We need a small camera quadcopter for people buying their first drone: teenagers and parents, from toy and hobby shops. They'll fly it indoors or outside on calm, dry days. Think 100,000 a year, and it has to leave the factory for under 15 euros with battery and camera in it. It should fly for 0.13 h, so just under 8 minutes, on 15 W from the 3.7 V, 650 mAh pack we already sell as a spare (46 x 26.5 x 9 mm with its protection board). The customer must be able to swap that pack without tools.

With propellers on it has to fit a box 350 mm square and 110 mm high inside, and weigh under 150 g. It carries our usual Wi-Fi camera: a 17 x 25 mm board, two holes 14 mm apart, a 7 mm lens. Straight ahead, nothing of the craft may show within 25 degrees above the lens axis. Beginners lose track of which end is the front, so make that obvious from a distance. It flies with our 2.4 GHz handset. Leave somewhere to fasten optional propeller guards, 5 g the set. It should survive a 1 m drop onto a hard floor, and a 5 mm test rod must not get into the body anywhere. Motors wear out, so a repair shop must be able to change one without soldering.

We're a plastics moulder with a hand assembly line. There's no paint shop, and I want black, orange and silver on the shelf. Our presses won't reliably fill a body-sized moulding with walls under 0.9 mm, and I'll pay for two side slides in a mould at most.

**Design reasoning**

**What the craft has to do**

At the 150 g limit the weight is 0.15 x 9.81 = 1.47 N, or 0.37 N for each of four rotors. My mass budget is 112 g, but a tally of estimated pieces comes nearer 129 g, so I check hover at 129 g. A 1 m drop at the limit brings 1.5 J to the landing gear. In flight the arms carry only 0.5 N each, so landings govern the frame.

**Design decisions**

1. **Arms on the diagonals.** With one arm straight ahead, its pod would hang just above the lens axis and spoil the view. On the diagonals the nose stays clear. The rotors stand on a 170 mm square with 141 mm propellers, which makes 311 mm over the blades and leaves 29 mm between neighbouring discs.

2. **Large, slow propellers.** Ideal hover power is T^1.5/√(2ρA) per rotor. At 150 g, four 65 mm propellers straight on the motors need 10 W in the air alone. Four of 141 mm need 4.6 W. Only the second leaves a believable margin for losses inside 15 W.

3. **Geared brushed motors.** The propeller takes 5.4 mN m at 5,350 rpm.
   - An 8.5 x 20 mm coreless motor gives 0.75 mN m per ampere. Even stalled, at 3.7 / 0.58 = 6.4 A, it gives 4.7 mN m, so it can't drive this propeller directly.
   - Through 7:1 at 90 % it needs 5.4 / (7 x 0.9 x 0.75) + 0.15 = 1.3 A.
   - Four rotors then lift 4 x 0.5 = 2.0 N, which is 1.36 times the weight at the limit.
   - Brushless motors would last longer, but each needs its own three-phase controller. The 15 euro aim rules them out. A brushed motor needs one transistor.

4. **One small moulding holds each drive.** The gears are module 0.3 with 9 and 63 teeth, on 10.8 mm centres. If the two body halves located motor and shaft, their mismatch would go straight into this fine mesh. An acetal holder carries both axes instead. The propeller shaft is 1.5 mm hardened stainless steel in two 1.5 x 4 x 2 mm ball bearings, 21 mm apart between centres. The wheel is acetal and the pinion PA6, since unlike plastics wear better together. Tooth load at the 2 A limit is 8.7 / 9.45 = 0.9 N.

5. **Stop the drive rocking.** The holder's two screwed ears lie on one line across the arm, so it could tilt along the arm. Two crush ribs in the upper shell grip its tube just below the upper bearing, 0.08 mm tight. I estimate that the drive would otherwise resonate near 3,700 rpm, inside the working range. This is to be tested.

6. **Propeller fixing.** A flat on the shaft drives a D-shaped bore in the PP hub. A 1.4 mm screw lies across the shaft in a notch and only keeps the hub from lifting.

7. **Two shells as frame and skin.** An open frame with a canopy would leave wires and gears within the test rod's reach. Two ABS shells with 0.9 mm walls, the thinnest our presses fill, make hollow arms that hide both. They meet in a half lap 0.8 mm high and close with fourteen screws from below. Eight of these also clamp the holders.

8. **Cooling through narrow openings.** At full throttle each motor loses 1.3² x 0.58 = 1 W in its winding. The craft flies only in dry weather, so pods, arms and belly are vented and nothing is sealed. The widest openings are 4.8 mm.

9. **Colour without paint.** Dome ribs and cap are moulded in orange, arm trims and bands in silver. All but the cap are cemented on. Front propellers are orange and rear ones white. Front and nose lamps are white and rear lamps green, to show the heading from a distance.

10. **Battery bay in the belly.** The bay is 28 x 67 x 11.5 mm. The pack sits forward, and its plugs and leads lie in a well behind it. A 3.5 mm foam pad, squeezed by 1 mm, stops rattling. The ABS door has a moulded snap latch and two hinge pins, so no tool is needed.

11. **Camera under the door.** The lens stands 30.5 mm ahead of centre and 18.6 mm below the seam. The belly's front edge then lies 30 degrees above its axis. The camera's lead hangs in a loop so that the door can open 90 degrees.

12. **Landing skids.** Two PA6 loops hold the camera case 38 mm off the floor, while the whole craft stays 90 mm high for the box. Once it has taken up moisture from the air, PA6 is tougher than ABS in a hard landing. The section is a channel open below, 0.8 mm thick, so its mould needs no slide.

13. **Electronics and wiring.** One 38 x 44 mm board carries controller, gyro, radio and motor switches. Its aerial is a 31 mm quarter wave for 2.4 GHz. Each motor is held to 2 A, the rating of its plug, and the four together with 0.35 A for the rest stay under the battery plug's 9 A. The slide switch is too small for the motors' 8 A and carries only the 0.35 A. If it merely left the motor transistors off, one that failed shorted would keep its motor live, and the propeller could turn beside the hand that reaches for the pack. So the motors' common supply runs through one more transistor on the board, which conducts only while the switch is on. At full throttle it drops 4 x 1.3 A x 0.01 Ω = 0.05 V. That costs about 2 % of the lift and leaves 1.33 times the weight at the limit, less what sag in cell, leads and motor transistors takes. This has to be worked out before release. Two comb ribs in each arm hold the motor and lamp leads.

**Making the pieces**

- Shells, cap, ribs, trims, bands, door, camera case and lid: injection-moulded ABS. Everything draws along the mould's opening except the hinge bores in lower shell and door, which take two slides each.
- Propellers: moulded PP, two hands, each run in orange and in white. The hub's cross hole needs a core from the side.
- Holders and gear wheels: moulded acetal. Pinions and skids: moulded PA6. Lamp lenses: moulded PC.
- Propeller shafts: headed, knurled and hardened, then ground, with flat and notch ground last.
- Foam pad: die-cut. Circuit board: four-layer FR4.
- Bought: motors, bearings, lamps, switch, supply transistor, plugs and sockets, aerial, camera, battery, hinge pins and 30 tapping screws.

**Assembly**

1. Cement ribs, trims and bands to the upper shell.
2. Glue lenses, lamps, switch, camera socket and foam pad into the lower shell.
3. Press each wheel on its shaft and each pinion on its motor. Fit bearings, shaft and motor to the holder.
4. Set the four drives on their pegs, screw down the board, plug in the leads and press them into the combs.
5. Lower the upper shell over the holders' tubes and drive the fourteen screws. Fit the cap.
6. Fit propellers by hand of rotation and colour, with their cross screws.
7. Mate the battery plug in the open, lay in pack and plugs, and pin on the door. Add camera and skids.

To change a motor, take off skids and propellers, undo the fourteen screws and lift the top. The motor then unplugs and pushes out of its holder.

**Check against the brief**

- Box: met, 311 x 311 x 90 mm with propellers on.
- Mass under 150 g: to be weighed. The budget is 112 g and the piece estimate about 129 g.
- 15 W: to be tested. At 129 g each motor takes about 0.87 A, so 4 x 0.87 + 0.35 = 3.8 A, or 14 W, in hover. Full throttle takes about 20 W.
- 0.13 h: to be tested. 3.8 A x 0.13 h = 0.5 Ah of the 0.65 Ah.
- Pack swap without tools: met by the snap latch, if the spare pack has the plug drawn and can give 8.35 A. I still have to ask the buyer.
- Camera fit: met for the 17 x 25 mm board, holes 14 mm apart and 7 mm lens.
- Camera view: met straight ahead, with 30 degrees clear. Off to the sides the front propellers come down to about 15 degrees, and the front pods nearly to the axis.
- Telling front from rear: to be tested at a distance. Propeller and lamp colours differ front to rear.
- 2.4 GHz handset: to be tested for range, once the buyer names its protocol.
- Guards: met. Each pod has a screw boss between two peg sockets underneath.
- 1 m drop: to be tested. Thin arms and skid roots are where I expect damage. Their stress must be calculated first, and the sections thickened where it's too high.
- 5 mm rod: met with the battery door shut, 4.8 mm at the widest opening.
- Motor change without soldering: met if the spare comes with its plug and pinion on; 22 screws make it slow.
- Colours without paint: met.
- 0.9 mm walls: met for the shells' skins; the half lap and some ribs are locally thinner. The lap's 0.42 mm edges must be shown to fill, or be thickened.
- Two slides: met, with two each for lower shell and door and one for a propeller.
- 15 euros: not costed. Brushed motors, moulded gears and moulded-in colour serve it, but the sum is due before tooling.
- 100,000 a year: not shown. It needs a count of mould cavities and assembly time.

Trade-offs I accept: brushes wear, and open pods let dust reach the gears. Two more points stay open. Warming the motor eases its grip in the holder from 0.09 to about 0.04 mm, and creep and tolerances must still be taken off that. With the switch off, a motor stays live only if its own transistor has failed shorted and so has either the common one or the small one that turns it on, but neither of these last two failures would show by itself. The controller must therefore turn on the common supply itself, and refuse to fly if it was already live; this isn't in the model yet.

design.py (build123d, millimetres) builds the pieces and their assembly, and ends with product, the parts list, where each made piece names the folder of its shop programs. Its other words: bodies: what moves as one, the first standing still; joins: how the copies of a body hold; joints: a tree, each at 0 in the pose drawn; after: joints that move first; holds_by: the pair that keeps a setting, or hand, or load; lifted: off the floor for this move; stops: copies that meet at the end of a range; couples: gears, screws, belts and cables; cables: drawn only; order: each copy with the way it comes from, and how far; show: about six seconds of the product at work; limbs: a latch, tab or flap that bends as part of its piece; yearly: how many are made in a year; spec: the ratings, loads, sizes and flows of such a product; drives: what moves each axis; tools: tool points with their payload; balances: it walks, flies, swims or balances. Part 1 of 2:

FILE: design.py
"""Toy camera quadcopter: X-shaped clamshell body, four geared coreless drives, loop skids."""
import math
from functools import cache

from build123d import *


# Layout. The nose is +y; heights of the airframe count from the seam between its shells.
SEAM = 62  # above the floor
ROTOR_PITCH = 170
ARMS = {"front right": 45, "front left": 135, "rear left": 225, "rear right": 315}
HANDS = (1, -1, 1, -1)  # 1: anticlockwise from above
BLADE_ANGLES = (-40, 40, -37, 37)
ARM = ROTOR_PITCH / math.sqrt(2)
WALL, SMALL_WALL = 0.9, 1  # of the shells, the least that ABS fills, and of the small mouldings
LIP_H, LIP_PLAY = 0.8, 0.06  # the seam is a half lap: a tongue on the lower shell, a rebate in the upper
DRAFT = 1

# Skin. Profiles are (across, up, corner radius).
ARM_W = 20
SIDE_WAIST_R, END_WAIST_R = 67, 83
POD_R, POD_SHIFT = 16.5, 1.5  # its rim lies so far outboard of the rotor
RIM_LEAN = math.tan(math.radians(2))
UPPER_FLANK = [(-6 * RIM_LEAN, -6), (1.8 * RIM_LEAN, 1.8, 2.5), (5, 6.6, 16), (14, 11.6)]
DECK = [(20, 10), (113, 6.9), (113, -2)]
POD_TOP = [(5, 9), (12, 8, 7), (POD_R - 4 * RIM_LEAN, 4, 4), (POD_R + 2 * RIM_LEAN, -2)]
POD_COLLAR = [(4.8, 11.5, 1.2), (5.9, 6)]
TOWER = [(6.5, 15, 3), (7.8, -2)]
HOOD, HOOD_AT = [(4.2, 14.4, 2.5), (7, -2)], 3.2  # over the motor's leads, inboard of the tower
DOME_TOP, DOME_R_ACROSS, DOME_R_ALONG = 20.5, 43, 64
BELLY, ARM_FLOOR, POD_FLOOR = -12.5, -7.5, -16
LOWER_FLANK = [(-6 * RIM_LEAN, 6), (3.5 * RIM_LEAN, -3.5, 6), (4, -9.5, 14), (13, -17)]
HULL = [(52, BELLY, 15), (66, ARM_FLOOR, 15), (113, ARM_FLOOR), (113, 2)]
POD_DISH = [(10.5, -7.8), (POD_R - 5.5 * RIM_LEAN, -5.5, 3), (POD_R + 2 * RIM_LEAN, 2)]
POD_CUP = [(11.4, POD_FLOOR, 1.5), (12, -3)]
MOTOR_WELL = [(6.4, POD_FLOOR, 3), (7.4, 2)]
GUARD_R, GUARD_SPREAD, GUARD_Z, GUARD_PEG_D, GUARD_PEG_L, GUARD_PILOT = 15.4, 35, -7.4, 2, 3, 4  # a guard's seat under each pod: a screw between two pegs

# Cap, ribs and trims
CAP_D, CAP_H, CAP_Y, CAP_Z, CAP_SCREWS, CAP_WELL = 35, 6, 39.5, 21, 26, 1.5
CAP_WALL, TRIM_T, BAND_T = 1.1, 1, 1.1
PLINTH_L, PLINTH_W, PLINTH_DRAFT, SPRUE_Y = 31.2, 13, 4, CAP_Y - 4.4
PLINTH_VENT, PLINTH_VENT_Y = (19, 4.8), CAP_Y + 2.6  # warm air leaves under the cap
INNER_RIB = [(-21, 5.4, 6.6), (-19, 5.1, 8), (-15, 5, 10.3), (-8, 5.5, 13), (0, 6.6, 14.7), (6, 7.6, 15.3), (12, 8.7, 15.2), (19, 9.9, 13.9), (22, 10.9, 12.5)]  # y, x from, x to
OUTER_RIB = [(-29.5, 12.6, 13.9), (-26, 13.8, 17.4), (-20, 16.3, 21.6), (-12, 19, 24.8), (-4, 20.3, 25.8), (4, 20.4, 25.6), (12, 19.8, 24.2), (20, 18.6, 21.4), (24.5, 17.9, 19.1)]
RIB_LAND, RIB_CREST = 0.8, 0.15  # crest height for each mm of width
PEG_D, PEG_HOLE = 1.3, 1.5
TRIM = [(53.5, 3.5, 1.5), (83, 3.5, 1.5), (88.5, 8.8, 0.8), (72, 9.2, 45), (56.5, 12.4, 1.5)]  # along the arm, across it
SLOT_FIRST, SLOT_PITCH, SLOTS, SLOT_ACROSS, SLOT_L, SLOT_W = 61, 5.1, 5, 6.4, 4, 1
TRIM_PEGS = {1: (56.8, SLOT_FIRST + 3.5 * SLOT_PITCH), -1: (56.8, SLOT_FIRST + 2.5 * SLOT_PITCH)}  # of end and side trims, so that neither fits the other's place
GLUE_LAP = 1.1
BAND_RADII, BAND_W = (13, 18), 19  # about the motor; across the arm
BAND_PEGS = [(94.7, -5), (94.7, 5)]
FACET_H = 0.4
FACETS = [
    [(31.7, 25.5), (36.7, 19.6), (35.9, 17.5), (30.9, 22.2)], [(30.7, 21), (35.6, 16.4), (35, 14), (30.2, 18)], [(30, 16.8), (34.7, 12.9), (33.7, 8), (30, 11.7)],
    [(34.3, -10.5), (30.8, -14), (30.8, -18.2), (35, -14.9)], [(35.3, -16), (30.9, -19.5), (31, -23.2), (36.1, -19.2)], [(36.4, -20.3), (31.2, -24.4), (32, -28), (37.2, -22.4)],
    [(29.8, -14.5), (27.6, -17.8), (29.8, -19.6)], [(27.2, -18.8), (26.4, -20.6), (30, -24), (29.9, -21)], [(25.8, -21.6), (24.2, -25), (28, -30.5), (30.2, -25.6)],
]
SHOULDER_BEAD = [(41, 19), (36, 28), (25, 31.5)]
TOWER_VENT = 4.6  # each side of the arm's axis
HORN = [(94, 72.6), (91.6, 73.4), (89.4, 65.5, 0.5), (90.8, 65, 0.5)]  # on each front pod
HORN_H = 3

# Bought motor and switch
CORELESS_MOTOR_D = 8.5  # can diameter
CORELESS_MOTOR_L = 20  # can length, without the front bearing's nose
CORELESS_MOTOR_SHAFT = 1.0  # shaft diameter
CORELESS_MOTOR_E = 5  # shaft length from the front face
CORELESS_MOTOR_NOSE = 3.0  # diameter of the front bearing's nose
CORELESS_MOTOR_WIRE = 0.8  # lead diameter over its sleeve
SLIDE_SWITCH_L = 8.5  # body length along the travel
SLIDE_SWITCH_W = 3.7  # body width
SLIDE_SWITCH_H = 3.5  # body height, along the lever
SLIDE_SWITCH_TURN = 0  # 0: lever up from the board, 90: lever level with the board
SLIDE_SWITCH_MID = 1.75  # height of the body's middle above the board
SLIDE_SWITCH_LEVER = 3  # how far the lever stands out
SLIDE_SWITCH_LEVER_X = 2  # lever size along the travel
SLIDE_SWITCH_LEVER_Y = 1.5  # lever size across
SLIDE_SWITCH_TRAVEL = 2  # travel from one position to the next
SLIDE_SWITCH_WAYS = 2  # positions
SLIDE_SWITCH_PINS = [[-2.5, 0], [0, 0], [2.5, 0]]  # pins' places on the board, x and y
SLIDE_SWITCH_PEGS = []  # x of the frame's solder legs, if it has them
SLIDE_SWITCH_PIN = 0.6  # pin width

# Drive
MODULE, PINION_TEETH, WHEEL_TEETH, SHIFT, BACKLASH = 0.3, 9, 63, 0.35, 0.1
CENTRES = MODULE * (PINION_TEETH + WHEEL_TEETH) / 2
MOTOR_Z, MOTOR_LEADS, MOTOR_STOP_D, MOTOR_STOP_AT = -9, 0.4 * CORELESS_MOTOR_D, 1.6, 3.8
MOTOR_TAIL = MOTOR_Z + CORELESS_MOTOR_L - 0.4
BEARING_BORE, BEARING_D, BEARING_W = 1.5, 4, 2  # 681X
TUBE_BOTTOM, TUBE_TOP, TUBE_D, TUBE_BORE, TUBE_PLAY = -10, 13, 5.8, 3.5, 0.2
STEADY_L, STEADY_Z, STEADY_LEAD, STEADY_GRIP = 9, 9, 0.7, 0.08  # two crush ribs inside each pod's collar, tight on the holder's tube
FLANGE_T, EAR_R, EAR_W, EAR_PEG, EAR_WEB = 1, 13.6, 3.4, (-3.1, 12.6), 3
SLEEVE_BORE, SLEEVE_WALL, SLEEVE_WINDOW, RIDGE_W, PINION_GRIP = 9, 0.8, 4.2, 0.7, 0.03
MOTOR_GRIP = 0.09  # acetal hardly swells: with the motor 45 K warm, 0.04 is left
HOOK_AT, HOOK_GAP, HOOK_L = 5.9, 1, 4.4  # the holder's hook for the motor's leads, inboard of the can
END_PLAY, NOSE_D, LEAD_IN = 0.2, 2.6, 0.3  # play at each bearing; the warm tube takes 0.08 of the 0.4
WHEEL_HUB_Z, WHEEL_Z, WHEEL_W, WHEEL_HUB_D, WHEEL_RIM_BORE, SPOKES = -14, -13, 2, 4, 16, 6
PINION_W, PINION_FLOOR, TOOTH_LEAD = 4.3, 0.7, 0.5  # its blind bore stops on the end of the motor's shaft
PINION_Z = MOTOR_Z - CORELESS_MOTOR_E - PINION_FLOOR
SHAFT_TOP, SHAFT_HEAD_D, SHAFT_HEAD_H, KNURL_D, KNURL_L = 24, 2.4, 0.7, 1.6, 3.5
FLAT_AT, FLAT_Z, HUB_PLAY = 0.45, 15.5, 0.01  # the flat drives the hub's D-bore, and its shoulder stops the hub
NOTCH_AT, NOTCH_L = -0.3, 1.4  # opposite the flat; the hub screw's shank lies across the shaft in it
HUB_SCREW_Z, HUB_SCREW_X, HUB_SCREW_L = 21.8, NOTCH_AT - 0.75, 5
HUB_PAD, HUB_EYE_D = 2.5, 1.6  # the seat of the screw's head, off the axis; the hole left by the sprue

# Propeller
PROP_Z, HUB_D = 26.5, 3.8
BLADE_OFFSET = (0.1, -0.1)  # off the hub, to balance the screw and its pad
BLADE = [(0, 6), (13, 7.2, 20), (67.5, 7.2, 3), (71.5, -6.8, 3.5), (13.5, -12, 3), (5, -6, 4)]  # one blade, leading edge first
BLADE_SPAN, BLADE_ROOT, BLADE_PITCH_ROOT, BLADE_PITCH_TIP = 72, 10, 19, 11
BLADE_CAMBER_R, BLADE_T_ROOT, BLADE_T_TIP = 45, 0.9, 0.72

# Skid
SKID_X, SKID_D, SKID_LEAN = 65, 7, 37
SKID_WALL, SKID_LIP, SKID_ROOT_LIP, LIP_TAPER = 0.8, 1.3, 4, 0.1  # the lips deepen along the legs
SKID_CORNER, SKID_BEND_R = 53, 15
COLLAR_Y, COLLAR_D, COLLAR_L = 29.5, 9.4, 5
SKID_Z = 3  # of the bar's axis; the collars are its feet
SKID_RISE = SEAM + BELLY - SKID_Z
SKID_PLANE = Plane((SKID_X, 0, SKID_Z), x_dir=(0, 1, 0), z_dir=(math.cos(math.radians(SKID_LEAN)), 0, math.sin(math.radians(SKID_LEAN))))
FOOT_X, FOOT_Y = SKID_X - SKID_RISE * math.tan(math.radians(SKID_LEAN)), 31
FOOT_HEADING = math.degrees(math.atan2(SKID_CORNER - FOOT_Y, SKID_X - FOOT_X))
FOOT_L, FOOT_T, FOOT_SCREW, FOOT_PEG, FOOT_PEG_D, FOOT_PEG_H, FOOT_PILOT = 8.4, 2.2, 1.8, 6.2, 2.2, 2.5, 4.4
FOOT_RIB = [(-14, 4), (-3, 7), (FOOT_PEG, 6), (18.4, 2)]  # along the foot, above the belly

# Screws for plastics: diameter, pilot, clearance, head, boss
BIG = dict(d=1.7, pilot=1.3, clear=1.9, head=3.2, boss=3.5)
SMALL = dict(d=1.4, pilot=1.1, clear=1.6, head=2.7, boss=3)
SHELL_SCREW_AT, WAIST_SCREW_X, SHELL_SCREW_Z, SPIGOT, POD_SCREW_Z = 57, 37.5, -1.8, 0.8, -1

# Belly
BAY_W, BAY_REAR, BAY_FRONT, BAY_TOP = 28, -38, 29, BELLY + 11.5
CELL_W, CELL_L, CELL_T, CELL_PLAY = 26.5, 46, 9, 0.5  # the pouch is 44 long, and its protection board adds 2
CELL_Y, CELL_REAR = BAY_FRONT - CELL_PLAY - CELL_L / 2, BAY_FRONT - CELL_PLAY - CELL_L
CELL_GUIDES, CELL_STOP_W = (-16, 13.5), 4.5  # y; behind the two stops lies the well for the plugs and their leads
DOOR_T, DOOR_LAP, DOOR_OPEN = 1.1, 1.2, 90
DOOR_VENTS, DOOR_VENT_PITCH, DOOR_VENT_L, DOOR_VENT_Y = 6, 4.2, 25, -18
DOOR_RIB_X, DOOR_RIB_W, DOOR_RIB_L, DOOR_RIB_H, DOOR_RIB_SLOPE = 14.2, 1.3, BAY_FRONT - BAY_REAR - 3.4, 4, 2.3
HINGE_Y, HINGE_Z, KNUCKLE_R, KNUCKLE_X, KNUCKLE_W, LUG_W, PIN_D, PIN_L = BAY_FRONT + 4, BELLY - 2, 1.8, 13.2, 3.6, 3.8, 1.5, 8
LUG_X, PIN_KNURL_D, HEEL_L = KNUCKLE_X - KNUCKLE_W / 2 - 0.2 - LUG_W / 2, 1.58, 3.5
LATCH_W, LATCH_TOP, LATCH_BARB, LATCH_SWING = 11.5, BAY_TOP - 0.7, 0.8, 7
LENS_AT, LENS_L, LENS_W, LENS_DROP, LENS_T, SADDLE_X = 82, 14, 7, 1.8, 1, -0.5
LED_D, LED_Z, NOSE_LED_Y = 3, ARM_FLOOR + 2.4, 46.2
SWITCH_AT, SWITCH_NEST = (23, 6), 2.6
CAMERA_PORT, PORT_W, PORT_L, PORT_H, PORT_GRIP_L, PORT_FLANGE, PORT_PLAY = (-21, 10), 3.4, 5.6, 6, 3.5, 0.8, 0.1
CAMERA_W, CAMERA_L, CAMERA_H, CAMERA_SCREWS, CAMERA_LENS_D = 21, 34, 10, 14, 7
CAMERA_Y, CAMERA_Z = 12.5, BELLY - DOOR_T - CAMERA_H / 2  # the belly stays 30 degrees above the line of sight
CAMERA_BOARD_Z, CAMERA_BOARD_T, CAMERA_LEAD_Y, CAMERA_LEAD_D, RELIEF_D = -1.6, 0.8, 9, 1.6, 2.4
BAY_WINDOWS = [(-15, -1), (7, 11.5), (15.5, 26.5)]  # y from, y to
BRIDGE_Y, BRIDGE_W, BRIDGE_RIB, SPRUE_HOLE = 3, 8, 1.4, 3.2  # the bridge that takes the foam's push
FRONT_WINDOW = 20  # across the bay's front wall, whose corners stop the cell
WELL_FRONT, LEAD_WINDOW = -25.4, (19, 9)  # the well has no roof behind this y, and a window before it
COMBS, COMB_Z, LEAD_Z, LEAD_D = {62.2: (-4.2, 4.2), 92: (0,)}, -3, -4.8, CORELESS_MOTOR_WIRE  # ribs across each arm: along it, and their slots across it
VENT_W, ARM_VENTS, NECK_VENTS = 2, (53.5, 57, 60.2, 64.3, 67.5, 70.7), (94.3, 97.3, 100.3)
POD_VENT_W, POD_VENT_R, POD_SPOKE = 4.8, 9.2, 1.6  # no opening takes a 5 mm rod
BELLY_VENT_X, BELLY_VENT_L, BELLY_VENTS, NOSE_VENT_Y = 24.5, 14, (16.5, -2, -5.5, -9, -12.5, -16, -19.5), 38.3

# Flight board
BOARD_W, BOARD_REAR, BOARD_FRONT, BOARD_T, BOARD_CORNER, BOARD_Z = 38, -27, 17, 0.8, 3, BAY_TOP + 4
BOARD_HOLES = [(x, y) for x in (-13, 13) for y in (-23.5, 13.5)]
MOTOR_SOCKET_Y, LAMP_SOCKET_Y, SWITCH_SOCKET_X, HARNESS_SOCKET_X = (1, -9.5), (7.5, -16), 7, -6.5
POWER_PADS_AT, POWER_PITCH, POWER_HOLE, POWER_LEAD_D = (3, -23.6), 2.5, 1.2, 1.6  # the pigtail's leads, AWG 22
POWER_AT, POWER_SIZE, POWER_SOCKET_L, POWER_GRIP_L, PLUG_GRIP = (1, -28.4), (7.2, 4.6), 7, 6, 0.04
PICO_PITCH = 1.25
MOTOR_TYPE = dict(poles=2, pitch=2, back=6.25, size=(7.6, 5.9, 4.8), pin=0.6, hole=0.75)  # JST S2B-PH-K
LAMP_TYPE, HARNESS_TYPE, SWITCH_TYPE = (dict(poles=n, pitch=PICO_PITCH, back=4.45, size=(5.5, n * PICO_PITCH + 1.75, 3.5), pin=0.35, hole=0.5) for n in (2, 3, 4))  # Molex PicoBlade 53048
AERIAL_AT, AERIAL_RISE, AERIAL_L = (-6, -24), 6, 31
TRANSISTOR_AT, TRANSISTOR_SIZE = (3, -16), (3.3, 3.3, 1)  # in the motors' common supply
FOAM_L, FOAM_W, FOAM_T, FOAM_R = 22, 7, 3.5, 2  # the cell squeezes it by 29 %

UP = (Align.CENTER, Align.CENTER, Align.MIN)
DOWN = (Align.CENTER, Align.CENTER, Align.MAX)


def lean(height, angle=DRAFT):
    return abs(height) * math.tan(math.radians(angle))


def on_arms(*spots):
    """Each (along, across) spot on each of the four arms."""
    return [Rot(0, 0, angle) * Pos(*spot) for angle in ARMS.values() for spot in spots]


def outline(corners, grow=0.0):
    """A face through (x, y) or (x, y, corner radius), grown all round."""
    with BuildSketch() as sketch:
        Polygon(*[corner[:2] for corner in corners], align=None)
        for x, y, *radius in corners:
            if radius:
                fillet(sketch.vertices().sort_by_distance((x, y))[0], radius[0])
        if grow:
            offset(amount=grow, kind=Kind.INTERSECTION)
    return sketch.sketch


@cache
def turned(profile, grow):
    """A round body about z from its half profile."""
    with BuildPart() as body:
        with BuildSketch(Plane.XZ):
            add(outline([*profile, *[(-x, *rest) for x, *rest in reversed(profile)]], grow))
            split(bisect_by=Plane.YZ)
        revolve(axis=Axis.Z)
    return body.part


def post(d, start, end, draft=DRAFT):
    """A round post or core pin, d across at start, that widens toward end."""
    with BuildPart() as body:
        with BuildSketch(Plane.XY.offset(start)):
            Circle(d / 2)
        extrude(amount=abs(end - start), dir=(0, 0, math.copysign(1, end - start)), taper=-draft)
    return body.part


def drafted(length, width, radius, start, end, draft=DRAFT):
    """A block with round corners, of that size at start, that widens toward end."""
    with BuildPart() as body:
        for z, more in ((start, 0), (end, lean(end - start, draft))):
            with BuildSketch(Plane.XY.offset(z)):
                RectangleRounded(length + 2 * more, width + 2 * more, radius + more) if radius else Rectangle(length + 2 * more, width + 2 * more)
        loft(ruled=True)
    return body.part


# ---- Skin. grow is 0 for the outside and -WALL for the room within.
@cache
def airframe(side, grow):
    """The X of the upper (1) or lower (-1) shell: a crowned disc, less a flank swept along each waist."""
    crown, flank = (DECK, UPPER_FLANK) if side > 0 else (HULL, LOWER_FLANK)
    section = outline([*flank, (flank[-1][0], 22 * side), (-55, 22 * side), (-55, flank[0][1])], -grow)
    with BuildPart() as body:
        add(turned(tuple(crown), grow))
        Box(180, 180, 60, mode=Mode.INTERSECT)
        for angle, radius in zip(ARMS.values(), (END_WAIST_R, SIDE_WAIST_R) * 2):
            edge, tip = ARM_W / 2, 125
            with BuildLine(Plane.XY.rotated((0, 0, angle)), mode=Mode.PRIVATE) as waist:
                FilletPolyline((tip, edge), (edge, edge), (edge, tip), radius=radius)
            start = Plane((tip, edge, 0), x_dir=(0, -1, 0), z_dir=(-1, 0, 0))
            sweep(Rot(0, 0, angle) * start.location * section.face(), waist.wire(), mode=Mode.SUBTRACT)
    return body.part


@cache
def dome(grow):
    with BuildPart() as body:
        with BuildSketch(Plane.XZ):
            with Locations((0, DOME_TOP - DOME_R_ACROSS)):
                Circle(DOME_R_ACROSS + grow)
            Rectangle(90, 40, align=UP[1:], mode=Mode.INTERSECT)
        axis = Axis((0, 0, DOME_TOP - DOME_R_ALONG), (1, 0, 0))
        revolve(body.pending_faces.pop().rotate(axis, -50), axis, 100)
        split(bisect_by=Plane.XY.offset(6))
    return body.part


def dome_height(x, y):
    ridge = DOME_R_ALONG - DOME_R_ACROSS + math.sqrt(DOME_R_ACROSS**2 - x**2)
    return DOME_TOP - DOME_R_ALONG + math.sqrt(ridge**2 - y**2)


@cache
def upper_skin(grow):
    with BuildPart() as skin:
        add(airframe(1, grow))
        add(dome(grow))
        with Locations((0, CAP_Y)):
            add(drafted(PLINTH_L + 2 * grow, PLINTH_W + 2 * grow, PLINTH_W / 2 - 1 + grow, CAP_Z + grow, 1, PLINTH_DRAFT))
        for profile, along in ((POD_TOP, ARM + POD_SHIFT), (POD_COLLAR, ARM), (TOWER, ARM - CENTRES), (HOOD, ARM - CENTRES - HOOD_AT)):
            with Locations(*on_arms((along, 0))):
                add(turned(tuple(profile), grow), rotation=(0, 0, 30 if along >= ARM else 0))
    return skin.part


@cache
def lower_skin(grow):
    with BuildPart() as skin:
        add(airframe(-1, grow))
        for profile, along in ((POD_DISH, ARM + POD_SHIFT), (POD_CUP, ARM), (MOTOR_WELL, ARM - CENTRES)):
            with Locations(*on_arms((along, 0))):
                add(turned(tuple(profile), grow), rotation=(0, 0, 30 if along >= ARM else 0))
    return skin.part


def seam_outline(grow):
    """The plan of the shells where they meet."""
    edge, corners = ARM_W / 2, []
    for angle, radius in zip(ARMS.values(), (END_WAIST_R, SIDE_WAIST_R) * 2):
        start, waist, end = (tuple(Vector(spot).rotate(Axis.Z, angle))[:2] for spot in ((ARM, edge), (edge, edge), (edge, ARM)))
        corners += [start, (*waist, radius), end]
    with BuildSketch() as plan:
        add(outline(corners, grow))
        with Locations(*on_arms((ARM + POD_SHIFT, 0))):
            Circle(POD_R + grow)
    return plan.sketch


def trim_slots(side):
    with BuildSketch() as slots:
        with Locations(*[(SLOT_FIRST + k * SLOT_PITCH, side * SLOT_ACROSS) for k in range(SLOTS)]):
            SlotOverall(SLOT_L, SLOT_W, rotation=45 * side)
    return slots.sketch


def trim_pegs(side, hand):
    return [(along, side * SLOT_ACROSS) for along in TRIM_PEGS[side * hand]]


def peg(seat):
    """It stands down from a face at that height, and has a pointed end."""
    return [post(PEG_D - 0.1, seat - 1.8, seat + 0.7), post(PEG_D - 0.1 - 2 * lean(0.4, 25), seat - 2.2, seat - 1.8, 25)]


def rib_pegs(rows, hand):
    return [(hand * (x0 + x1) / 2, y) for y, x0, x1 in (rows[1], rows[-2])]


def rib_window(rows):  # the rib covers it
    inner = rows[2:-2]
    return outline([(x1 - GLUE_LAP, y) for y, _, x1 in inner] + [(x0 + GLUE_LAP, y) for y, x0, _ in inner[::-1]])


def shell_screws():
    return [*on_arms((SHELL_SCREW_AT, 0)), Pos(WAIST_SCREW_X, 0), Pos(-WAIST_SCREW_X, 0)]


def pod_screws():
    """They clamp the ears of the motor holders between the shells."""
    return on_arms((ARM, EAR_R), (ARM, -EAR_R))


def guard_seats(*angles):
    return [pod * Rot(0, 0, angle) * Pos(GUARD_R, 0) for pod in on_arms((ARM, 0)) for angle in angles]


def nose_lamp_hole(side):
    """Half in each shell; in the lower one (-1) it runs on straight up through the tongue."""
    with BuildPart() as way:
        with BuildSketch(Plane.XZ.offset(-2 - NOSE_LED_Y)):
            Circle((LED_D + 0.1) / 2)
            if side < 0:
                Rectangle(LED_D + 0.1, LED_D, align=UP[1:])
        extrude(amount=3, both=True)
    return way.part


def cap_screws(y=CAP_Y):
    return [(-CAP_SCREWS / 2, y), (CAP_SCREWS / 2, y)]


@cache
def steady_ribs():
    """They hold the tube along the arm, just under its upper bearing, so that the drive can't rock on its two ears."""
    top = POD_COLLAR[0][1] - WALL / 2
    seat = TUBE_D - 0.25 + 2 * lean(TUBE_TOP - LEAD_IN - top, 0.6) - STEADY_GRIP
    with BuildPart() as ribs:
        add(drafted(STEADY_L, WALL, 0, STEADY_Z, top))
        add([post(seat, top, STEADY_Z, 0.6), post(seat, STEADY_Z + STEADY_LEAD, STEADY_Z, 35)], mode=Mode.SUBTRACT)
    return ribs.part


@cache
def upper_pockets():
    """Blind holes that are moulded from outside."""
    return [Pos(*spot) * post(BIG["pilot"], CAP_Z - 4.2, CAP_Z + 2, 0) for spot in cap_screws()]


@cache
def make_upper_shell():
    with BuildPart() as room:
        add(upper_skin(-WALL))
        with Locations(*shell_screws()):
            add(post(SMALL["boss"], -SPIGOT, 12, 0.6), mode=Mode.SUBTRACT)
        with Locations(*pod_screws()):
            add(post(SMALL["boss"], FLANGE_T, 12, 0.6), mode=Mode.SUBTRACT)
        with Locations(*on_arms((ARM - CENTRES + MOTOR_STOP_AT, 0))):  # over the can's rim, away from its leads
            add(post(MOTOR_STOP_D, MOTOR_Z + CORELESS_MOTOR_L + 0.2, 16), mode=Mode.SUBTRACT)
        with Locations(*cap_screws()):
            add(post(BIG["boss"] + 0.5, CAP_Z - 5.1, CAP_Z), mode=Mode.SUBTRACT)
    with BuildPart() as facets:
        with BuildSketch():
            for corners in FACETS:
                add(outline(corners))
            with BuildLine(mode=Mode.PRIVATE) as bead:
                ThreePointArc(*SHOULDER_BEAD)
            SlotArc(bead.wire(), 1.2)
            mirror(about=Plane.YZ)
        extrude(amount=14)
        add(airframe(1, FACET_H), mode=Mode.INTERSECT)
    with BuildPart() as shell:
        add(upper_skin(0))
        add(facets.part)
        with BuildSketch():
            add(outline(HORN))
            mirror(about=Plane.YZ)
        extrude(amount=HORN_H, dir=(0, 0, 1))
        add(room.part, mode=Mode.SUBTRACT)
        split(bisect_by=Plane.XY)
        extrude(seam_outline((LIP_PLAY - WALL) / 2) - seam_outline(-1.4 * WALL), amount=LIP_H + 0.1, mode=Mode.SUBTRACT)  # rebate
        with Locations(*shell_screws()):  # spigots that enter the lower shell
            add(post(SMALL["boss"], -SPIGOT, 0, 0.6))
            add(post(SMALL["pilot"], -SPIGOT, 3, 0), mode=Mode.SUBTRACT)
        with Locations(*pod_screws()):
            add(post(SMALL["pilot"], FLANGE_T, FLANGE_T + 3.6, 0), mode=Mode.SUBTRACT)
        with Locations((0, SPRUE_Y), *cap_screws()):  # the sprue's pad, and spigots for the cap
            add(post(BIG["boss"], CAP_Z + SPIGOT, CAP_Z, 5))
        add(upper_pockets(), mode=Mode.SUBTRACT)
        with BuildSketch(Plane.XY.offset(1)):
            for arm, hand in zip(on_arms((0, 0)), HANDS):
                for side in (1, -1):
                    with Locations(arm):
                        add(trim_slots(side))
                        with Locations(*trim_pegs(side, hand)):
                            Circle(PEG_HOLE / 2)
            windows = [rib_window(INNER_RIB), rib_window(OUTER_RIB)]
            add([*windows, *[window.mirror(Plane.YZ) for window in windows]])
            with Locations(*on_arms(*BAND_PEGS)):
                Circle(PEG_HOLE / 2)
            with Locations(*[spot for rows in (INNER_RIB, OUTER_RIB) for hand in (1, -1) for spot in rib_pegs(rows, hand)]):
                Circle(PEG_HOLE / 2)
            with Locations(*on_arms((ARM, 0))):
                Circle(TUBE_D / 2 + TUBE_PLAY)
            with Locations((0, PLINTH_VENT_Y)):
                SlotOverall(*PLINTH_VENT)
        extrude(amount=25, mode=Mode.SUBTRACT)
        with Locations(*on_arms((ARM, 0))):  # lead-in for the holder's tube
            add(post(TUBE_D + 2 * TUBE_PLAY, POD_COLLAR[0][1] - WALL + LEAD_IN, POD_COLLAR[0][1] - WALL - 0.05, 45), mode=Mode.SUBTRACT)
        add([pod * steady_ribs() for pod in on_arms((ARM, 0))])
        with BuildSketch(Plane.XY.offset(11)):
            with Locations(*on_arms((ARM - CENTRES, TOWER_VENT - 0.5), (ARM - CENTRES, 0.5 - TOWER_VENT))):
                SlotOverall(3, 1.3)
        extrude(amount=6, mode=Mode.SUBTRACT)
        add(nose_lamp_hole(1), mode=Mode.SUBTRACT)
    return shell.part


def bay(grow, bottom):
    return Pos(0, (BAY_FRONT + BAY_REAR) / 2) * drafted(BAY_W + 2 * grow, BAY_FRONT - BAY_REAR + 2 * grow, 1 + grow, BAY_TOP + grow, bottom)


def holder_pegs():
    return on_arms(*[(ARM + EAR_PEG[0], side * EAR_PEG[1]) for side in (1, -1)])


def feet(along):
    """A spot on each of the skids' four feet."""
    x, y = FOOT_X - along * math.cos(math.radians(FOOT_HEADING)), FOOT_Y - along * math.sin(math.radians(FOOT_HEADING))
    return [(sx * x, sy * y) for sx in (1, -1) for sy in (1, -1)]


def foot_ribs():
    """Each leads a foot's moment into the bay's wall and the arm's screw boss."""
    (start, _), (end, _) = FOOT_RIB[0], FOOT_RIB[-1]
    with BuildPart() as blade:
        with BuildSketch(Plane.XZ):
            Polygon((start, 0), (end, 0), *FOOT_RIB[::-1], align=None)
        extrude(amount=WALL, both=True)
        add(drafted(50, WALL - 0.05, 0, 8, 0, 0.5), mode=Mode.INTERSECT)
    headings = (180 + FOOT_HEADING, 180 - FOOT_HEADING, -FOOT_HEADING, FOOT_HEADING)
    return [Location((*spot, BELLY), (0, 0, heading)) * blade.part for spot, heading in zip(feet(0), headings)]


def comb(along, slots):
    """A rib across the arm; each slot pinches a pair of leads."""
    with BuildPart() as blade:
        add(drafted(WALL - 0.05, 2 * ARM_W, 0, COMB_Z, BELLY, 0.5))
        half = [(LEAD_D, LEAD_Z - LEAD_D), (LEAD_D + 0.02, COMB_Z - 0.5), (LEAD_D + 0.7, COMB_Z + 0.5)]
        with BuildSketch(Plane.YZ):
            with Locations(*[(across, 0) for across in slots]):
                Polygon(*half, *[(-y, z) for y, z in half[::-1]], align=None)
        extrude(amount=WALL, both=True, mode=Mode.SUBTRACT)
    return [place * blade.part for place in on_arms((along, 0))]


def pod_vents():
    """Four windows between spokes, round a hole."""
    with BuildSketch() as vents:
        Circle(POD_VENT_R)
        Circle(POD_VENT_R - POD_VENT_W, mode=Mode.SUBTRACT)
        with PolarLocations(0, 2, angular_range=180):
            Rectangle(3 * POD_VENT_R, POD_SPOKE, mode=Mode.SUBTRACT)
        fillet(vents.vertices(), 0.8)
        Circle(POD_VENT_W / 2)
    return vents.sketch


@cache
def lower_pockets():
    """Bay, counterbores and sockets, which are moulded from outside."""
    with BuildPart() as pocket:
        add(bay(0, BELLY - 0.5))
        with Locations(*[(side * (CELL_W / 2 + 1.2), y) for side in (1, -1) for y in CELL_GUIDES]):
            add(drafted(2, 1.2, 0, BELLY + 1.5, BAY_TOP, 0.5), mode=Mode.SUBTRACT)
        with Locations(*[(side * BAY_W / 2, CELL_REAR - CELL_PLAY - WALL / 2) for side in (1, -1)]):
            add(drafted(2 * CELL_STOP_W - 1, WALL, 0, BELLY + 1.5, BAY_TOP, 0.5), mode=Mode.SUBTRACT)
    return [
        pocket.part,
        *[place * post(SMALL["head"] + 0.3, SHELL_SCREW_Z, POD_FLOOR, 0.5) for place in shell_screws()],
        *[place * post(SMALL["head"] + 0.3, POD_SCREW_Z, POD_FLOOR, 0.5) for place in pod_screws()],
        *[Pos(*spot) * post(FOOT_PEG_D + 0.1, BELLY + FOOT_PEG_H + 0.6, BELLY - 0.5) for spot in feet(FOOT_PEG)],
        *[Pos(*spot) * post(SMALL["pilot"], BELLY + FOOT_PILOT, BELLY - 0.5, 0) for spot in feet(FOOT_SCREW)],
        *[place * post(GUARD_PEG_D, GUARD_Z + GUARD_PEG_L, GUARD_Z - 0.5) for place in guard_seats(GUARD_SPREAD, -GUARD_SPREAD)],
        *[place * post(SMALL["pilot"], GUARD_Z + GUARD_PILOT, GUARD_Z - 0.5, 0) for place in guard_seats(0)],
    ]


@cache
def make_lower_shell():
    floor, roof = BELLY + WALL, BAY_TOP + WALL
    guard_bosses = ((guard_seats(GUARD_SPREAD, -GUARD_SPREAD), GUARD_PEG_D + 2 * WALL - 0.1, GUARD_PEG_L), (guard_seats(0), SMALL["boss"] - 0.1, GUARD_PILOT))
    with BuildPart() as room:
        add(lower_skin(-WALL))
        add(bay(WALL, BELLY), mode=Mode.SUBTRACT)
        with Locations((0, BAY_REAR - 0.4)):  # way for the latch's barb
            add(drafted(LATCH_W + 1, 3, 0, floor, 1))
        for start, end in BAY_WINDOWS:  # the roof is only bridges, so that air reaches the cell
            with Locations((0, (start + end) / 2)):
                add(drafted(BAY_W + 6, end - start, 0, BELLY + 3, 1))
        with Locations((0, BAY_FRONT - 1)):
            add(drafted(FRONT_WINDOW, 5, 0, BELLY + 3, 1))
        with Locations((0, (WELL_FRONT + BAY_REAR - 1.5) / 2)):
            add(drafted(BAY_W + 6, WELL_FRONT - BAY_REAR + 1.5, 0, BAY_TOP - 3, 1))
        for places, d, depth in guard_bosses:
            with Locations(*places):
                add(post(d, GUARD_Z + depth + WALL, GUARD_Z), mode=Mode.SUBTRACT)
        for along, slots in COMBS.items():
            add(comb(along, slots), mode=Mode.SUBTRACT)
        with Locations(*shell_screws(), *pod_screws()):
            add(post(SMALL["head"] + 0.3 + 2 * WALL, 0, POD_FLOOR, 0.5), mode=Mode.SUBTRACT)
        with Locations(*holder_pegs()):
            add(post(2, 0, -8, 0.5), mode=Mode.SUBTRACT)
        with Locations(*feet(FOOT_PEG)):
            add(post(FOOT_PEG_D + 0.1 + 2 * WALL, BELLY + FOOT_PEG_H + 1.5, BELLY), mode=Mode.SUBTRACT)
        with Locations(*feet(FOOT_SCREW)):
            add(post(SMALL["boss"], BELLY + FOOT_PILOT + WALL, BELLY), mode=Mode.SUBTRACT)
        with Locations(SWITCH_AT):  # nest of the switch
            add(drafted(SLIDE_SWITCH_W + 0.3 + 2 * WALL, SLIDE_SWITCH_L + 0.3 + 2 * WALL, WALL, floor + SWITCH_NEST, BELLY), mode=Mode.SUBTRACT)
            add(drafted(SLIDE_SWITCH_W + 0.2, SLIDE_SWITCH_L + 0.2, 0, floor, floor + SWITCH_NEST))
        with Locations(CAMERA_PORT):
            add(drafted(PORT_W + 2 * (PORT_PLAY + WALL), PORT_L + 2 * (PORT_PLAY + WALL), WALL, BELLY + 3, BELLY), mode=Mode.SUBTRACT)
        add(foot_ribs(), mode=Mode.SUBTRACT)
    with BuildPart() as shell:
        add(lower_skin(0))
        split(bisect_by=Plane.XY, keep=Keep.BOTTOM)
        extrude(seam_outline(-(WALL + LIP_PLAY) / 2), amount=LIP_H)  # tongue
        for places, d, _ in guard_bosses:
            with Locations(*places):
                add(post(d, GUARD_Z, GUARD_Z + 3.5))
        add(room.part, mode=Mode.SUBTRACT)
        add(lower_pockets(), mode=Mode.SUBTRACT)
        with Locations(*BOARD_HOLES):
            add(post(SMALL["boss"], BOARD_Z, roof))
            add(post(SMALL["pilot"], BOARD_Z, BAY_TOP + 0.3, 0), mode=Mode.SUBTRACT)
        with Locations(*[(0, BRIDGE_Y + side * (BRIDGE_W / 2 - WALL)) for side in (1, -1)]):  # the board stays clear of the bridge's ribs
            add(drafted(BAY_W + 1, WALL, 0, roof + BRIDGE_RIB, roof))
        with Locations(*shell_screws()):
            add(post(SMALL["boss"] + 0.2, -SPIGOT, 0.1, 6), mode=Mode.SUBTRACT)
        with Locations(*shell_screws(), *pod_screws()):
            add(post(SMALL["clear"], SHELL_SCREW_Z, 0, 0), mode=Mode.SUBTRACT)
        with Locations(*holder_pegs()):
            Cone(PEG_D / 2, PEG_D / 2 - 0.1, FLANGE_T + 0.4, align=UP)
        with BuildSketch(Plane.XY.offset(-4.5)):
            with Locations(*on_arms((LENS_AT, 0))):
                SlotOverall(LENS_L + 0.2, LENS_W + 0.2)
            with Locations(*on_arms(*[(along, side * SLOT_ACROSS) for along in ARM_VENTS for side in (1, -1)])):
                SlotOverall(4.5, VENT_W, rotation=90)
            with Locations(*[(side * BELLY_VENT_X, y) for side in (1, -1) for y in BELLY_VENTS]):
                SlotOverall(BELLY_VENT_L, VENT_W)
            with Locations(*on_arms(*[(along, 0) for along in NECK_VENTS])):
                SlotOverall(11, VENT_W, rotation=90)
            with Locations((0, NOSE_VENT_Y)):
                SlotOverall(20, VENT_W)
            with Locations(*on_arms((ARM, 0))):
                add(pod_vents())
            with Locations(*on_arms((ARM - CENTRES - 0.8, 0))):
                Circle(2)
            with Locations(SWITCH_AT):
                Rectangle(SLIDE_SWITCH_LEVER_Y + 1, SLIDE_SWITCH_LEVER_X + SLIDE_SWITCH_TRAVEL + 1)
            with Locations(CAMERA_PORT):
                Rectangle(PORT_W + 2 * PORT_PLAY, PORT_L + 2 * PORT_PLAY)
        extrude(amount=-14, mode=Mode.SUBTRACT)
        with Locations(CAMERA_PORT):
            add(drafted(PORT_W + 2 * PORT_PLAY, PORT_L + 2 * PORT_PLAY, 0, BELLY + LEAD_IN, BELLY, 40), mode=Mode.SUBTRACT)
        with BuildSketch(Plane.XY.offset(BAY_TOP)):
            with Locations((0, WELL_FRONT + LEAD_WINDOW[1] / 2 - 2)):
                RectangleRounded(*LEAD_WINDOW, 1)
            with Locations((0, BRIDGE_Y)):  # the sprue is drilled out
                Circle(SPRUE_HOLE / 2)
        extrude(amount=WALL, mode=Mode.SUBTRACT)
        with Locations((LUG_X, HINGE_Y), (-LUG_X, HINGE_Y)):  # lugs of the door's hinge
            add(drafted(LUG_W - 0.2, 3.6, 0.5, HINGE_Z - KNUCKLE_R, BELLY))
        with Locations((0, HINGE_Y, HINGE_Z)):
            Cylinder(PIN_D / 2, 2 * LUG_X + LUG_W + 1, rotation=(0, 90, 0), mode=Mode.SUBTRACT)
        add(nose_lamp_hole(-1), mode=Mode.SUBTRACT)
    return shell.part


@cache
def make_cap():
    with BuildPart() as cap:
        Cone(CAP_D / 2, CAP_D / 2 - lean(CAP_H, 2), CAP_H, align=UP)
        fillet(cap.edges().sort_by(Axis.Z)[-1], 1.4)
        offset(amount=-CAP_WALL, openings=cap.faces().sort_by(Axis.Z)[0])
        with Locations(*cap_screws(0)):
            add(post(BIG["head"] + 0.2 + 2 * SMALL_WALL, 0, CAP_H - CAP_WALL))
            add([post(BIG["head"] + 0.3, CAP_H - CAP_WELL, CAP_H), post(BIG["clear"], 0, CAP_H, 0), post(BIG["boss"] + 0.2, SPIGOT + 0.2, 0, 5)], mode=Mode.SUBTRACT)
    return cap.part


@cache
def rib(rows, hand):
    """A crested rib that lies on the dome."""
    with BuildPart() as part:
        for y, x0, x1 in rows:
            middle = (x0 + x1) / 2
            rises = [(x0, -1), (x1, -1), (x1, RIB_LAND), (middle, RIB_LAND + RIB_CREST * (x1 - x0)), (x0, RIB_LAND)]
            with BuildSketch(Plane.XZ.offset(-y)):
                Polygon(*[(x, dome_height(x, y) + rise * (1 + (x / 40) ** 2)) for x, rise in rises], align=None)
        loft()
        add(dome(0), mode=Mode.SUBTRACT)
        for x, y in rib_pegs(rows, 1):
            with Locations((x, y)):
                add(peg(dome_height(x, y)))
        if hand < 0:
            mirror(about=Plane.YZ, mode=Mode.REPLACE)
    return part.part


def make_inner_rib_right():
    return rib(tuple(INNER_RIB), 1)


def make_inner_rib_left():
    return rib(tuple(INNER_RIB), -1)


def make_outer_rib_right():
    return rib(tuple(OUTER_RIB), 1)


def make_outer_rib_left():
    return rib(tuple(OUTER_RIB), -1)


def arm_skin(grow, hand=1):
    """The upper airframe, turned so that its front right (1) or front left (-1) arm lies along +x."""
    return airframe(1, grow).rotate(Axis.Z, -ARMS["front right" if hand > 0 else "front left"])


def overlay(plan, thick, pegs, hand=1):
    """A plate that follows the arm's skin, with its pegs."""
    with BuildPart() as plate:
        extrude(plan, amount=14)
        add(arm_skin(thick, hand), mode=Mode.INTERSECT)
        add(arm_skin(0, hand), mode=Mode.SUBTRACT)
        for x, y in pegs:
            seat = max(point.Z for point, _ in arm_skin(0, hand).find_intersection_points(Axis((x, y, 0), (0, 0, 1))))
            with Locations((x, y)):
                add(peg(seat))
    return plate.part


@cache
def trim(side, hand):
    with BuildSketch() as plan:
        add(outline([(along, side * across, radius) for along, across, radius in TRIM]))
        add(trim_slots(side), mode=Mode.SUBTRACT)
    return overlay(plan.sketch, TRIM_T, trim_pegs(side, hand), hand)


def make_end_trim_right():
    return trim(1, 1)


def make_side_trim_right():
    return trim(-1, 1)


def make_end_trim_left():
    return trim(-1, -1)


def make_side_trim_left():
    return trim(1, -1)


@cache
def make_arm_band():
    with BuildSketch() as plan:
        with Locations((ARM - CENTRES, 0)):
            Circle(BAND_RADII[1])
            Circle(BAND_RADII[0], mode=Mode.SUBTRACT)
            Rectangle(60, BAND_W, align=(Align.MAX, Align.CENTER), mode=Mode.INTERSECT)
    return overlay(plan.sketch, BAND_T, BAND_PEGS)


# ---- Propeller
def blade_sheet(above, below, half_width=14, span=BLADE_SPAN):
    """The twisted, cambered sheet of both blades, between two shares of its thickness."""
    with BuildPart() as sheet:
        for x in range(-span, span + 1, 8):
            out = abs(x) / BLADE_SPAN
            slope = math.tan(math.radians(BLADE_PITCH_ROOT + (BLADE_PITCH_TIP - BLADE_PITCH_ROOT) * out)) * math.tanh(x / BLADE_ROOT)
            thick, sag = BLADE_T_ROOT + (BLADE_T_TIP - BLADE_T_ROOT) * out, half_width**2 / (2 * BLADE_CAMBER_R)
            top, bottom = ([(y + BLADE_OFFSET[1], PROP_Z + y * slope + (-sag if y else sag) - share * thick) for y in (-half_width, 0, half_width)] for share in (above, below))
            with BuildSketch(Plane.YZ.offset(x + BLADE_OFFSET[0])):
                with BuildLine():
                    Bezier(*top)
                    Line(top[2], bottom[2])
                    Bezier(*bottom[::-1])
                    Line(bottom[0], top[0])
                make_face()
        loft()
    return sheet.part


@cache
def propeller(hand, drilled=True):
    hub_z, bore = TUBE_TOP + END_PLAY, BEARING_BORE + 2 * HUB_PLAY
    with BuildPart() as d_bore:
        add([post(bore, hub_z, SHAFT_TOP + 0.3, 0), post(bore, hub_z + LEAD_IN, hub_z, 35)])
        with Locations((FLAT_AT + HUB_PLAY, 0, FLAT_Z)):
            Box(1, 2, SHAFT_TOP, align=(Align.MIN, Align.CENTER, Align.MIN), mode=Mode.SUBTRACT)
    with BuildPart() as prop:
        with BuildSketch():
            with Locations(BLADE_OFFSET):
                add(outline([*BLADE, *[(-x, -y, *radius) for x, y, *radius in BLADE]][::-1]))
        extrude(amount=40)
        add(blade_sheet(0, 1), mode=Mode.INTERSECT)
        add([post(HUB_D, hub_z + 0.5, PROP_Z - 0.55, 0.6), post(NOSE_D, hub_z, hub_z + 0.5, 10)])
        with Locations((HUB_SCREW_X, 0)):  # pad for the cross screw
            add(drafted(SMALL["boss"], 2 * HUB_PAD - 2 * lean(1.6, 0.5), 0.3, HUB_SCREW_Z - 1.6, PROP_Z - 0.55, 0.5))
        add(d_bore.part, mode=Mode.SUBTRACT)
        with BuildSketch(Plane.XZ):
            with Locations((HUB_SCREW_X, HUB_SCREW_Z)):
                Circle(SMALL["pilot"] / 2)
        extrude(amount=HUB_SCREW_L, both=True, mode=Mode.SUBTRACT)
        if drilled:
            add(post(HUB_EYE_D, SHAFT_TOP + 0.2, PROP_Z + 1, 0), mode=Mode.SUBTRACT)
        if hand < 0:
            mirror(about=Plane.XZ, mode=Mode.REPLACE)
    return prop.part


def make_propeller_ccw():
    return propeller(1)


def make_propeller_cw():
    return propeller(-1)


# ---- Skid
def skid_path():
    """Leg, bend, bar, bend and leg; the legs run on past the belly."""
    top = (SKID_CORNER + (FOOT_Y - SKID_CORNER) * 1.15, SKID_RISE / math.cos(math.radians(SKID_LEAN)) * 1.15)
    with BuildLine(SKID_PLANE, mode=Mode.PRIVATE) as loop:
        FilletPolyline(top, (SKID_CORNER, 0), (-SKID_CORNER, 0), (-top[0], top[1]), radius=SKID_BEND_R)
    return loop.wire()


def stations(path, count):
    """Planes across a path at even steps; x is level and y points up."""
    steps = [k / (count - 1) for k in range(count)]
    return [Plane(path @ t, x_dir=Vector(0, 0, 1).cross(path % t), z_dir=path % t) for t in steps]


def channel(outer, inner, lip):
    """A round section that is open below."""
    with BuildSketch() as section:
        with BuildLine():
            ThreePointArc((outer, 0), (0, outer), (-outer, 0))
            Polyline((-outer, 0), (LIP_TAPER - outer, -lip), (-inner - LIP_TAPER, -lip), (-inner, 0))
            ThreePointArc((-inner, 0), (0, inner), (inner, 0))
            Polyline((inner, 0), (inner + LIP_TAPER, -lip), (outer - LIP_TAPER, -lip), (outer, 0))
        make_face()
    return section.sketch


def foot_places():
    """The right skid's two roots; +x runs on from each leg, along its foot."""
    return [Location((FOOT_X, side * FOOT_Y, SEAM + BELLY), (0, 0, 180 + side * FOOT_HEADING)) for side in (1, -1)]


@cache
def make_skid():
    with BuildPart() as plates:
        with Locations(*foot_places()):
            add(drafted(2 * FOOT_L, SKID_D, 2.5, -FOOT_T, 0))
    with BuildPart() as pads:  # each closes the channel at a root, and its screw sits between the lips
        with BuildSketch(*stations(skid_path(), 2)):
            SlotCenterPoint((0, -5), (0, 0), SKID_D - SKID_WALL)
        extrude(amount=25, both=True)
        add(plates.part, mode=Mode.INTERSECT)
        with Locations(*[place * Pos(FOOT_PEG, 0) for place in foot_places()]):
            add(post(FOOT_PEG_D - 0.15, FOOT_PEG_H, 0))
        with Locations(*[place * Pos(FOOT_SCREW, 0) for place in foot_places()]):
            Hole(SMALL["clear"] / 2)
    with BuildPart() as skid:
        for stretch in skid_path().edges():
            for station in stations(stretch, 2 if stretch.geom_type == GeomType.LINE else 9):
                with BuildSketch(station):
                    add(channel(SKID_D / 2, SKID_D / 2 - SKID_WALL, SKID_ROOT_LIP if station.origin.Z > SEAM + BELLY else SKID_LIP))
            loft()
        for side in (1, -1):
            with BuildSketch(Plane.XZ.offset(side * COLLAR_Y)):
                with Locations((SKID_X, SKID_Z)):
                    add(channel(COLLAR_D / 2, SKID_D / 2 - SKID_WALL / 2, SKID_Z))
            extrude(amount=COLLAR_L / 2, both=True)
        split(bisect_by=Plane.XY.offset(SEAM + BELLY), keep=Keep.BOTTOM)
        add(pads.part)
    return skid.part


# ---- Drive
def gear_outline(teeth, shift, tip):
    """Involute teeth of 20 degrees, one of them on +x."""
    pitch, pressure = MODULE * teeth / 2, math.radians(20)
    base, root = pitch * math.cos(pressure), pitch - MODULE * (1.35 - shift)
    thick = MODULE * (math.pi / 2 + 2 * shift * math.tan(pressure)) - BACKLASH / 2

    def half_angle(radius):
        angle = math.acos(min(base / radius, 1))
        return thick / (2 * pitch) + math.tan(pressure) - pressure - math.tan(angle) + angle

    def at(radius, angle):
        return radius * math.cos(angle), radius * math.sin(angle)

    foot, step = max(base, root), 2 * math.pi / teeth
    with BuildSketch() as sketch:
        with BuildLine():
            for k in range(teeth):
                for side in (1, -1):
                    ThreePointArc(*[at(r, k * step + side * half_angle(r)) for r in (foot, (foot + tip) / 2, tip)])
                    if root < base:
                        Line(at(root, k * step + side * half_angle(base)), at(base, k * step + side * half_angle(base)))
                Line(at(tip, k * step - half_angle(tip)), at(tip, k * step + half_angle(tip)))
                Line(at(root, k * step + half_angle(foot)), at(root, (k + 1) * step - half_angle(foot)))
        make_face()
    return sketch.sketch


@cache
def make_gear_wheel():
    hub_top, top, tip, bore = TUBE_BOTTOM - END_PLAY, WHEEL_Z + WHEEL_W, MODULE * (WHEEL_TEETH / 2 + 1 - SHIFT), KNURL_D - 0.07
    with BuildPart() as wheel:
        extrude(gear_outline(WHEEL_TEETH, -SHIFT, tip).moved(Pos(0, 0, WHEEL_Z)), amount=WHEEL_W)
        add(post(2 * (tip - TOOTH_LEAD), top, WHEEL_Z, 45), mode=Mode.INTERSECT)  # the teeth are chamfered where the pinion comes in
        Hole(WHEEL_RIM_BORE / 2)
        with BuildSketch(Plane.XY.offset(WHEEL_Z)):
            with PolarLocations(0, SPOKES // 2):
                Rectangle(WHEEL_RIM_BORE + 0.6, 1.2)
        extrude(amount=WHEEL_W - 0.8)
        with Locations((0, 0, WHEEL_HUB_Z)):
            Cylinder(WHEEL_HUB_D / 2, hub_top - 0.4 - WHEEL_HUB_Z, align=UP)
        add(post(NOSE_D, hub_top, hub_top - 0.4, 30))
        Hole(bore / 2)
        add(post(bore, WHEEL_HUB_Z + LEAD_IN, WHEEL_HUB_Z, 35), mode=Mode.SUBTRACT)
    return wheel.part


@cache
def make_pinion():
    tip, bore = MODULE * (PINION_TEETH / 2 + 0.8 + SHIFT), CORELESS_MOTOR_SHAFT - PINION_GRIP
    with BuildPart() as pinion:
        extrude(gear_outline(PINION_TEETH, SHIFT, tip), amount=PINION_W)
        add(post(2 * (tip - TOOTH_LEAD), 0, PINION_W, 45), mode=Mode.INTERSECT)
        add([post(bore, PINION_FLOOR, PINION_W, 0), post(bore, PINION_W - LEAD_IN, PINION_W, 30)], mode=Mode.SUBTRACT)
    return pinion.part

def shaft_profile(stock=0.0):
    """Radius and height from the head to the tip; stock is left on the journal for grinding."""
    head, journal = WHEEL_HUB_Z - SHAFT_HEAD_H, BEARING_BORE / 2 + stock
    return [(0, head), (SHAFT_HEAD_D / 2 - 0.2, head), (SHAFT_HEAD_D / 2, head + 0.2), (SHAFT_HEAD_D / 2, WHEEL_HUB_Z), (KNURL_D / 2, WHEEL_HUB_Z), (KNURL_D / 2, WHEEL_HUB_Z + KNURL_L),
            (journal, WHEEL_HUB_Z + KNURL_L + 0.2), (journal, SHAFT_TOP - 0.4), (journal - 0.2, SHAFT_TOP), (0, SHAFT_TOP)]


@cache
def make_rotor_shaft():
    with BuildPart() as shaft:
        with BuildSketch(Plane.XZ):
            Polygon(*shaft_profile(), align=None)
        revolve(axis=Axis.Z)
        with Locations((FLAT_AT, 0, FLAT_Z)):
            Box(1, 3, SHAFT_TOP, align=(Align.MIN, Align.CENTER, Align.MIN), mode=Mode.SUBTRACT)
        with Locations((NOTCH_AT, 0, HUB_SCREW_Z)):
            Box(1, 3, NOTCH_L, align=(Align.MAX, Align.CENTER, Align.CENTER), mode=Mode.SUBTRACT)
    return shaft.part


def motor_seat():
    """The sleeve's bore, with four ridges that grip the can and leave air round it."""
    with BuildPart() as ridges:
        with BuildSketch(Plane.XY.offset(MOTOR_Z)):
            with PolarLocations(CORELESS_MOTOR_D / 2, 4, 45):
                Rectangle(2, RIDGE_W)
        extrude(amount=FLANGE_T - MOTOR_Z, taper=1)
        add(post(CORELESS_MOTOR_D - MOTOR_GRIP, MOTOR_Z, FLANGE_T, 0), mode=Mode.SUBTRACT)
    with BuildPart() as seat:
        add(post(SLEEVE_BORE - 0.2, MOTOR_Z, FLANGE_T + 1, 0.6))
        add(ridges.part, mode=Mode.SUBTRACT)
        with Locations((0, 0, FLANGE_T - 0.6)):
            Cone(CORELESS_MOTOR_D / 2 - 0.1, SLEEVE_BORE / 2 + 0.2, 0.7, align=UP)
    return seat.part.moved(Pos(-CENTRES, 0))


@cache
def make_motor_holder():
    sleeve_d = SLEEVE_BORE - 0.2 + 2 * SLEEVE_WALL
    with BuildPart() as holder:
        with BuildSketch():
            SlotCenterToCenter(2 * EAR_R, EAR_W, rotation=90)
            for side in (1, -1):
                SlotCenterPoint((EAR_PEG[0] / 2, side * (EAR_R + EAR_PEG[1]) / 2), (EAR_PEG[0], side * EAR_PEG[1]), EAR_W - 0.2)
            Rectangle(CENTRES, 5, align=(Align.MAX, Align.CENTER))
            Circle(TUBE_D / 2 + 0.6)
            with Locations((-CENTRES, 0)):
                Circle(sleeve_d / 2 + 0.2)
            with Locations((-CENTRES - HOOK_AT, 0)):
                RectangleRounded(HOOK_GAP + 2 * WALL, HOOK_L, 0.6)
                SlotCenterPoint((0, HOOK_L / 2), (0, -LEAD_D / 2 - 0.3), HOOK_GAP, mode=Mode.SUBTRACT)
        extrude(amount=FLANGE_T)
        add([post(TUBE_D - 0.25, TUBE_TOP - LEAD_IN, FLANGE_T, 0.6), post(TUBE_D - 0.25 - 2 * LEAD_IN, TUBE_TOP, TUBE_TOP - LEAD_IN, 45), post(TUBE_D - 0.25, TUBE_BOTTOM, 0, 0.6)])
        with Locations((-CENTRES, 0)):
            add(post(sleeve_d, MOTOR_Z - WALL, 0, 0.6))
            with PolarLocations(SLEEVE_BORE / 2 + 0.6, 3, 90, 270):  # windows between the ridges let air at the can
                add(drafted(3.6, SLEEVE_WINDOW, 0, 0, MOTOR_Z - WALL), mode=Mode.SUBTRACT)
        with Locations((-CENTRES / 2, 0)):  # web between tube and sleeve
            add(drafted(CENTRES - 4, 0.8, 0, MOTOR_Z, 0, 0.6))
        with BuildSketch(Plane.YZ):  # webs under the ears
            Polygon((3 - EAR_R, 0), (3 - EAR_R, -0.5), (-TUBE_D / 2, -EAR_WEB), (TUBE_D / 2, -EAR_WEB), (EAR_R - 3, -0.5), (EAR_R - 3, 0), align=None)
        extrude(amount=0.4, both=True)
        add(motor_seat(), mode=Mode.SUBTRACT)
        add([post(TUBE_BORE - 0.2, FLANGE_T / 2, end, 0.6) for end in (TUBE_TOP, TUBE_BOTTOM)], mode=Mode.SUBTRACT)
        for end, inward in ((TUBE_TOP, -1), (TUBE_BOTTOM, 1)):  # bearing seats with their lead-in
            add([post(BEARING_D - 0.06, end + inward * BEARING_W, end, 0), post(BEARING_D - 0.06, end + inward * 0.3, end, 30)], mode=Mode.SUBTRACT)
        with Locations((-CENTRES, 0)):
            Hole(2)
        with Locations((0, EAR_R), (0, -EAR_R)):
            Hole(SMALL["clear"] / 2)
        with Locations(EAR_PEG, (EAR_PEG[0], -EAR_PEG[1])):
            Hole(PEG_HOLE / 2)
    return holder.part


# ---- Belly
def lens_tub(grow):
    with BuildPart() as tub:
        with BuildSketch(Plane.XY.offset(ARM_FLOOR + WALL + LENS_T)):
            SlotOverall(LENS_L + 2 * grow, LENS_W + 2 * grow)
        extrude(amount=-LENS_T - WALL - LENS_DROP - grow, taper=1)
        fillet(tub.faces().sort_by(Axis.Z)[0].edges(), 1.6 + grow)
    return tub.part


@cache
def make_lamp_lens():
    with BuildPart() as room:
        add(lens_tub(-LENS_T))
        with Locations((SADDLE_X, 0)):  # saddle for the lamp
            add(drafted(1.2, LENS_W, 0, ARM_FLOOR + WALL + LENS_T, ARM_FLOOR - LENS_DROP, 0.5), mode=Mode.SUBTRACT)
    with BuildPart() as lens:
        with BuildSketch(Plane.XY.offset(ARM_FLOOR + WALL)):
            SlotOverall(LENS_L + 2, LENS_W + 2)
        extrude(amount=LENS_T)
        add(lens_tub(0))
        add(room.part, mode=Mode.SUBTRACT)
        with Locations((SADDLE_X, 0, LED_Z)):
            Cylinder(LED_D / 2 + 0.03, 2, rotation=(0, 90, 0), mode=Mode.SUBTRACT)
    return lens.part


# The door's latch is a U, as (y from the bay's rear wall, z): its gap, then its back and barb.
LATCH_GAP = [(1.1, BELLY - 2.5), (1.15, BELLY + 1), (2.75, LATCH_TOP - SMALL_WALL, 0.4), (4.1, LATCH_TOP - SMALL_WALL, 0.4), (4.3, BELLY - DOOR_T)]
LATCH_BACK = [(5.35, BELLY - DOOR_T), (5.15, LATCH_TOP, 1.4), (1.9, LATCH_TOP, 1.4), (0.45, BELLY + 3.5), (-LATCH_BARB, BELLY + 1.6), (-LATCH_BARB, BELLY + 1.3), (0.05, BELLY + 1.05), (0.1, BELLY - 2.5)]
LATCH_ROOT = (BAY_REAR + 3.4, LATCH_TOP - SMALL_WALL / 2)


def latch_width():
    """The latch tapers both ways from the door's mid-plane."""
    half, middle = LATCH_W / 2, BELLY - DOOR_T / 2
    edge = [(half - lean(3), middle - 3), (half, middle), (half - lean(13), middle + 13)]
    with BuildPart() as prism:
        with BuildSketch(Plane.XZ.offset(-BAY_REAR)):
            Polygon(*edge, *[(-x, z) for x, z in edge[::-1]], align=None)
        extrude(amount=8, both=True)
    return prism.part


def camera_screws():
    return [(0, CAMERA_SCREWS / 2), (0, -CAMERA_SCREWS / 2)]
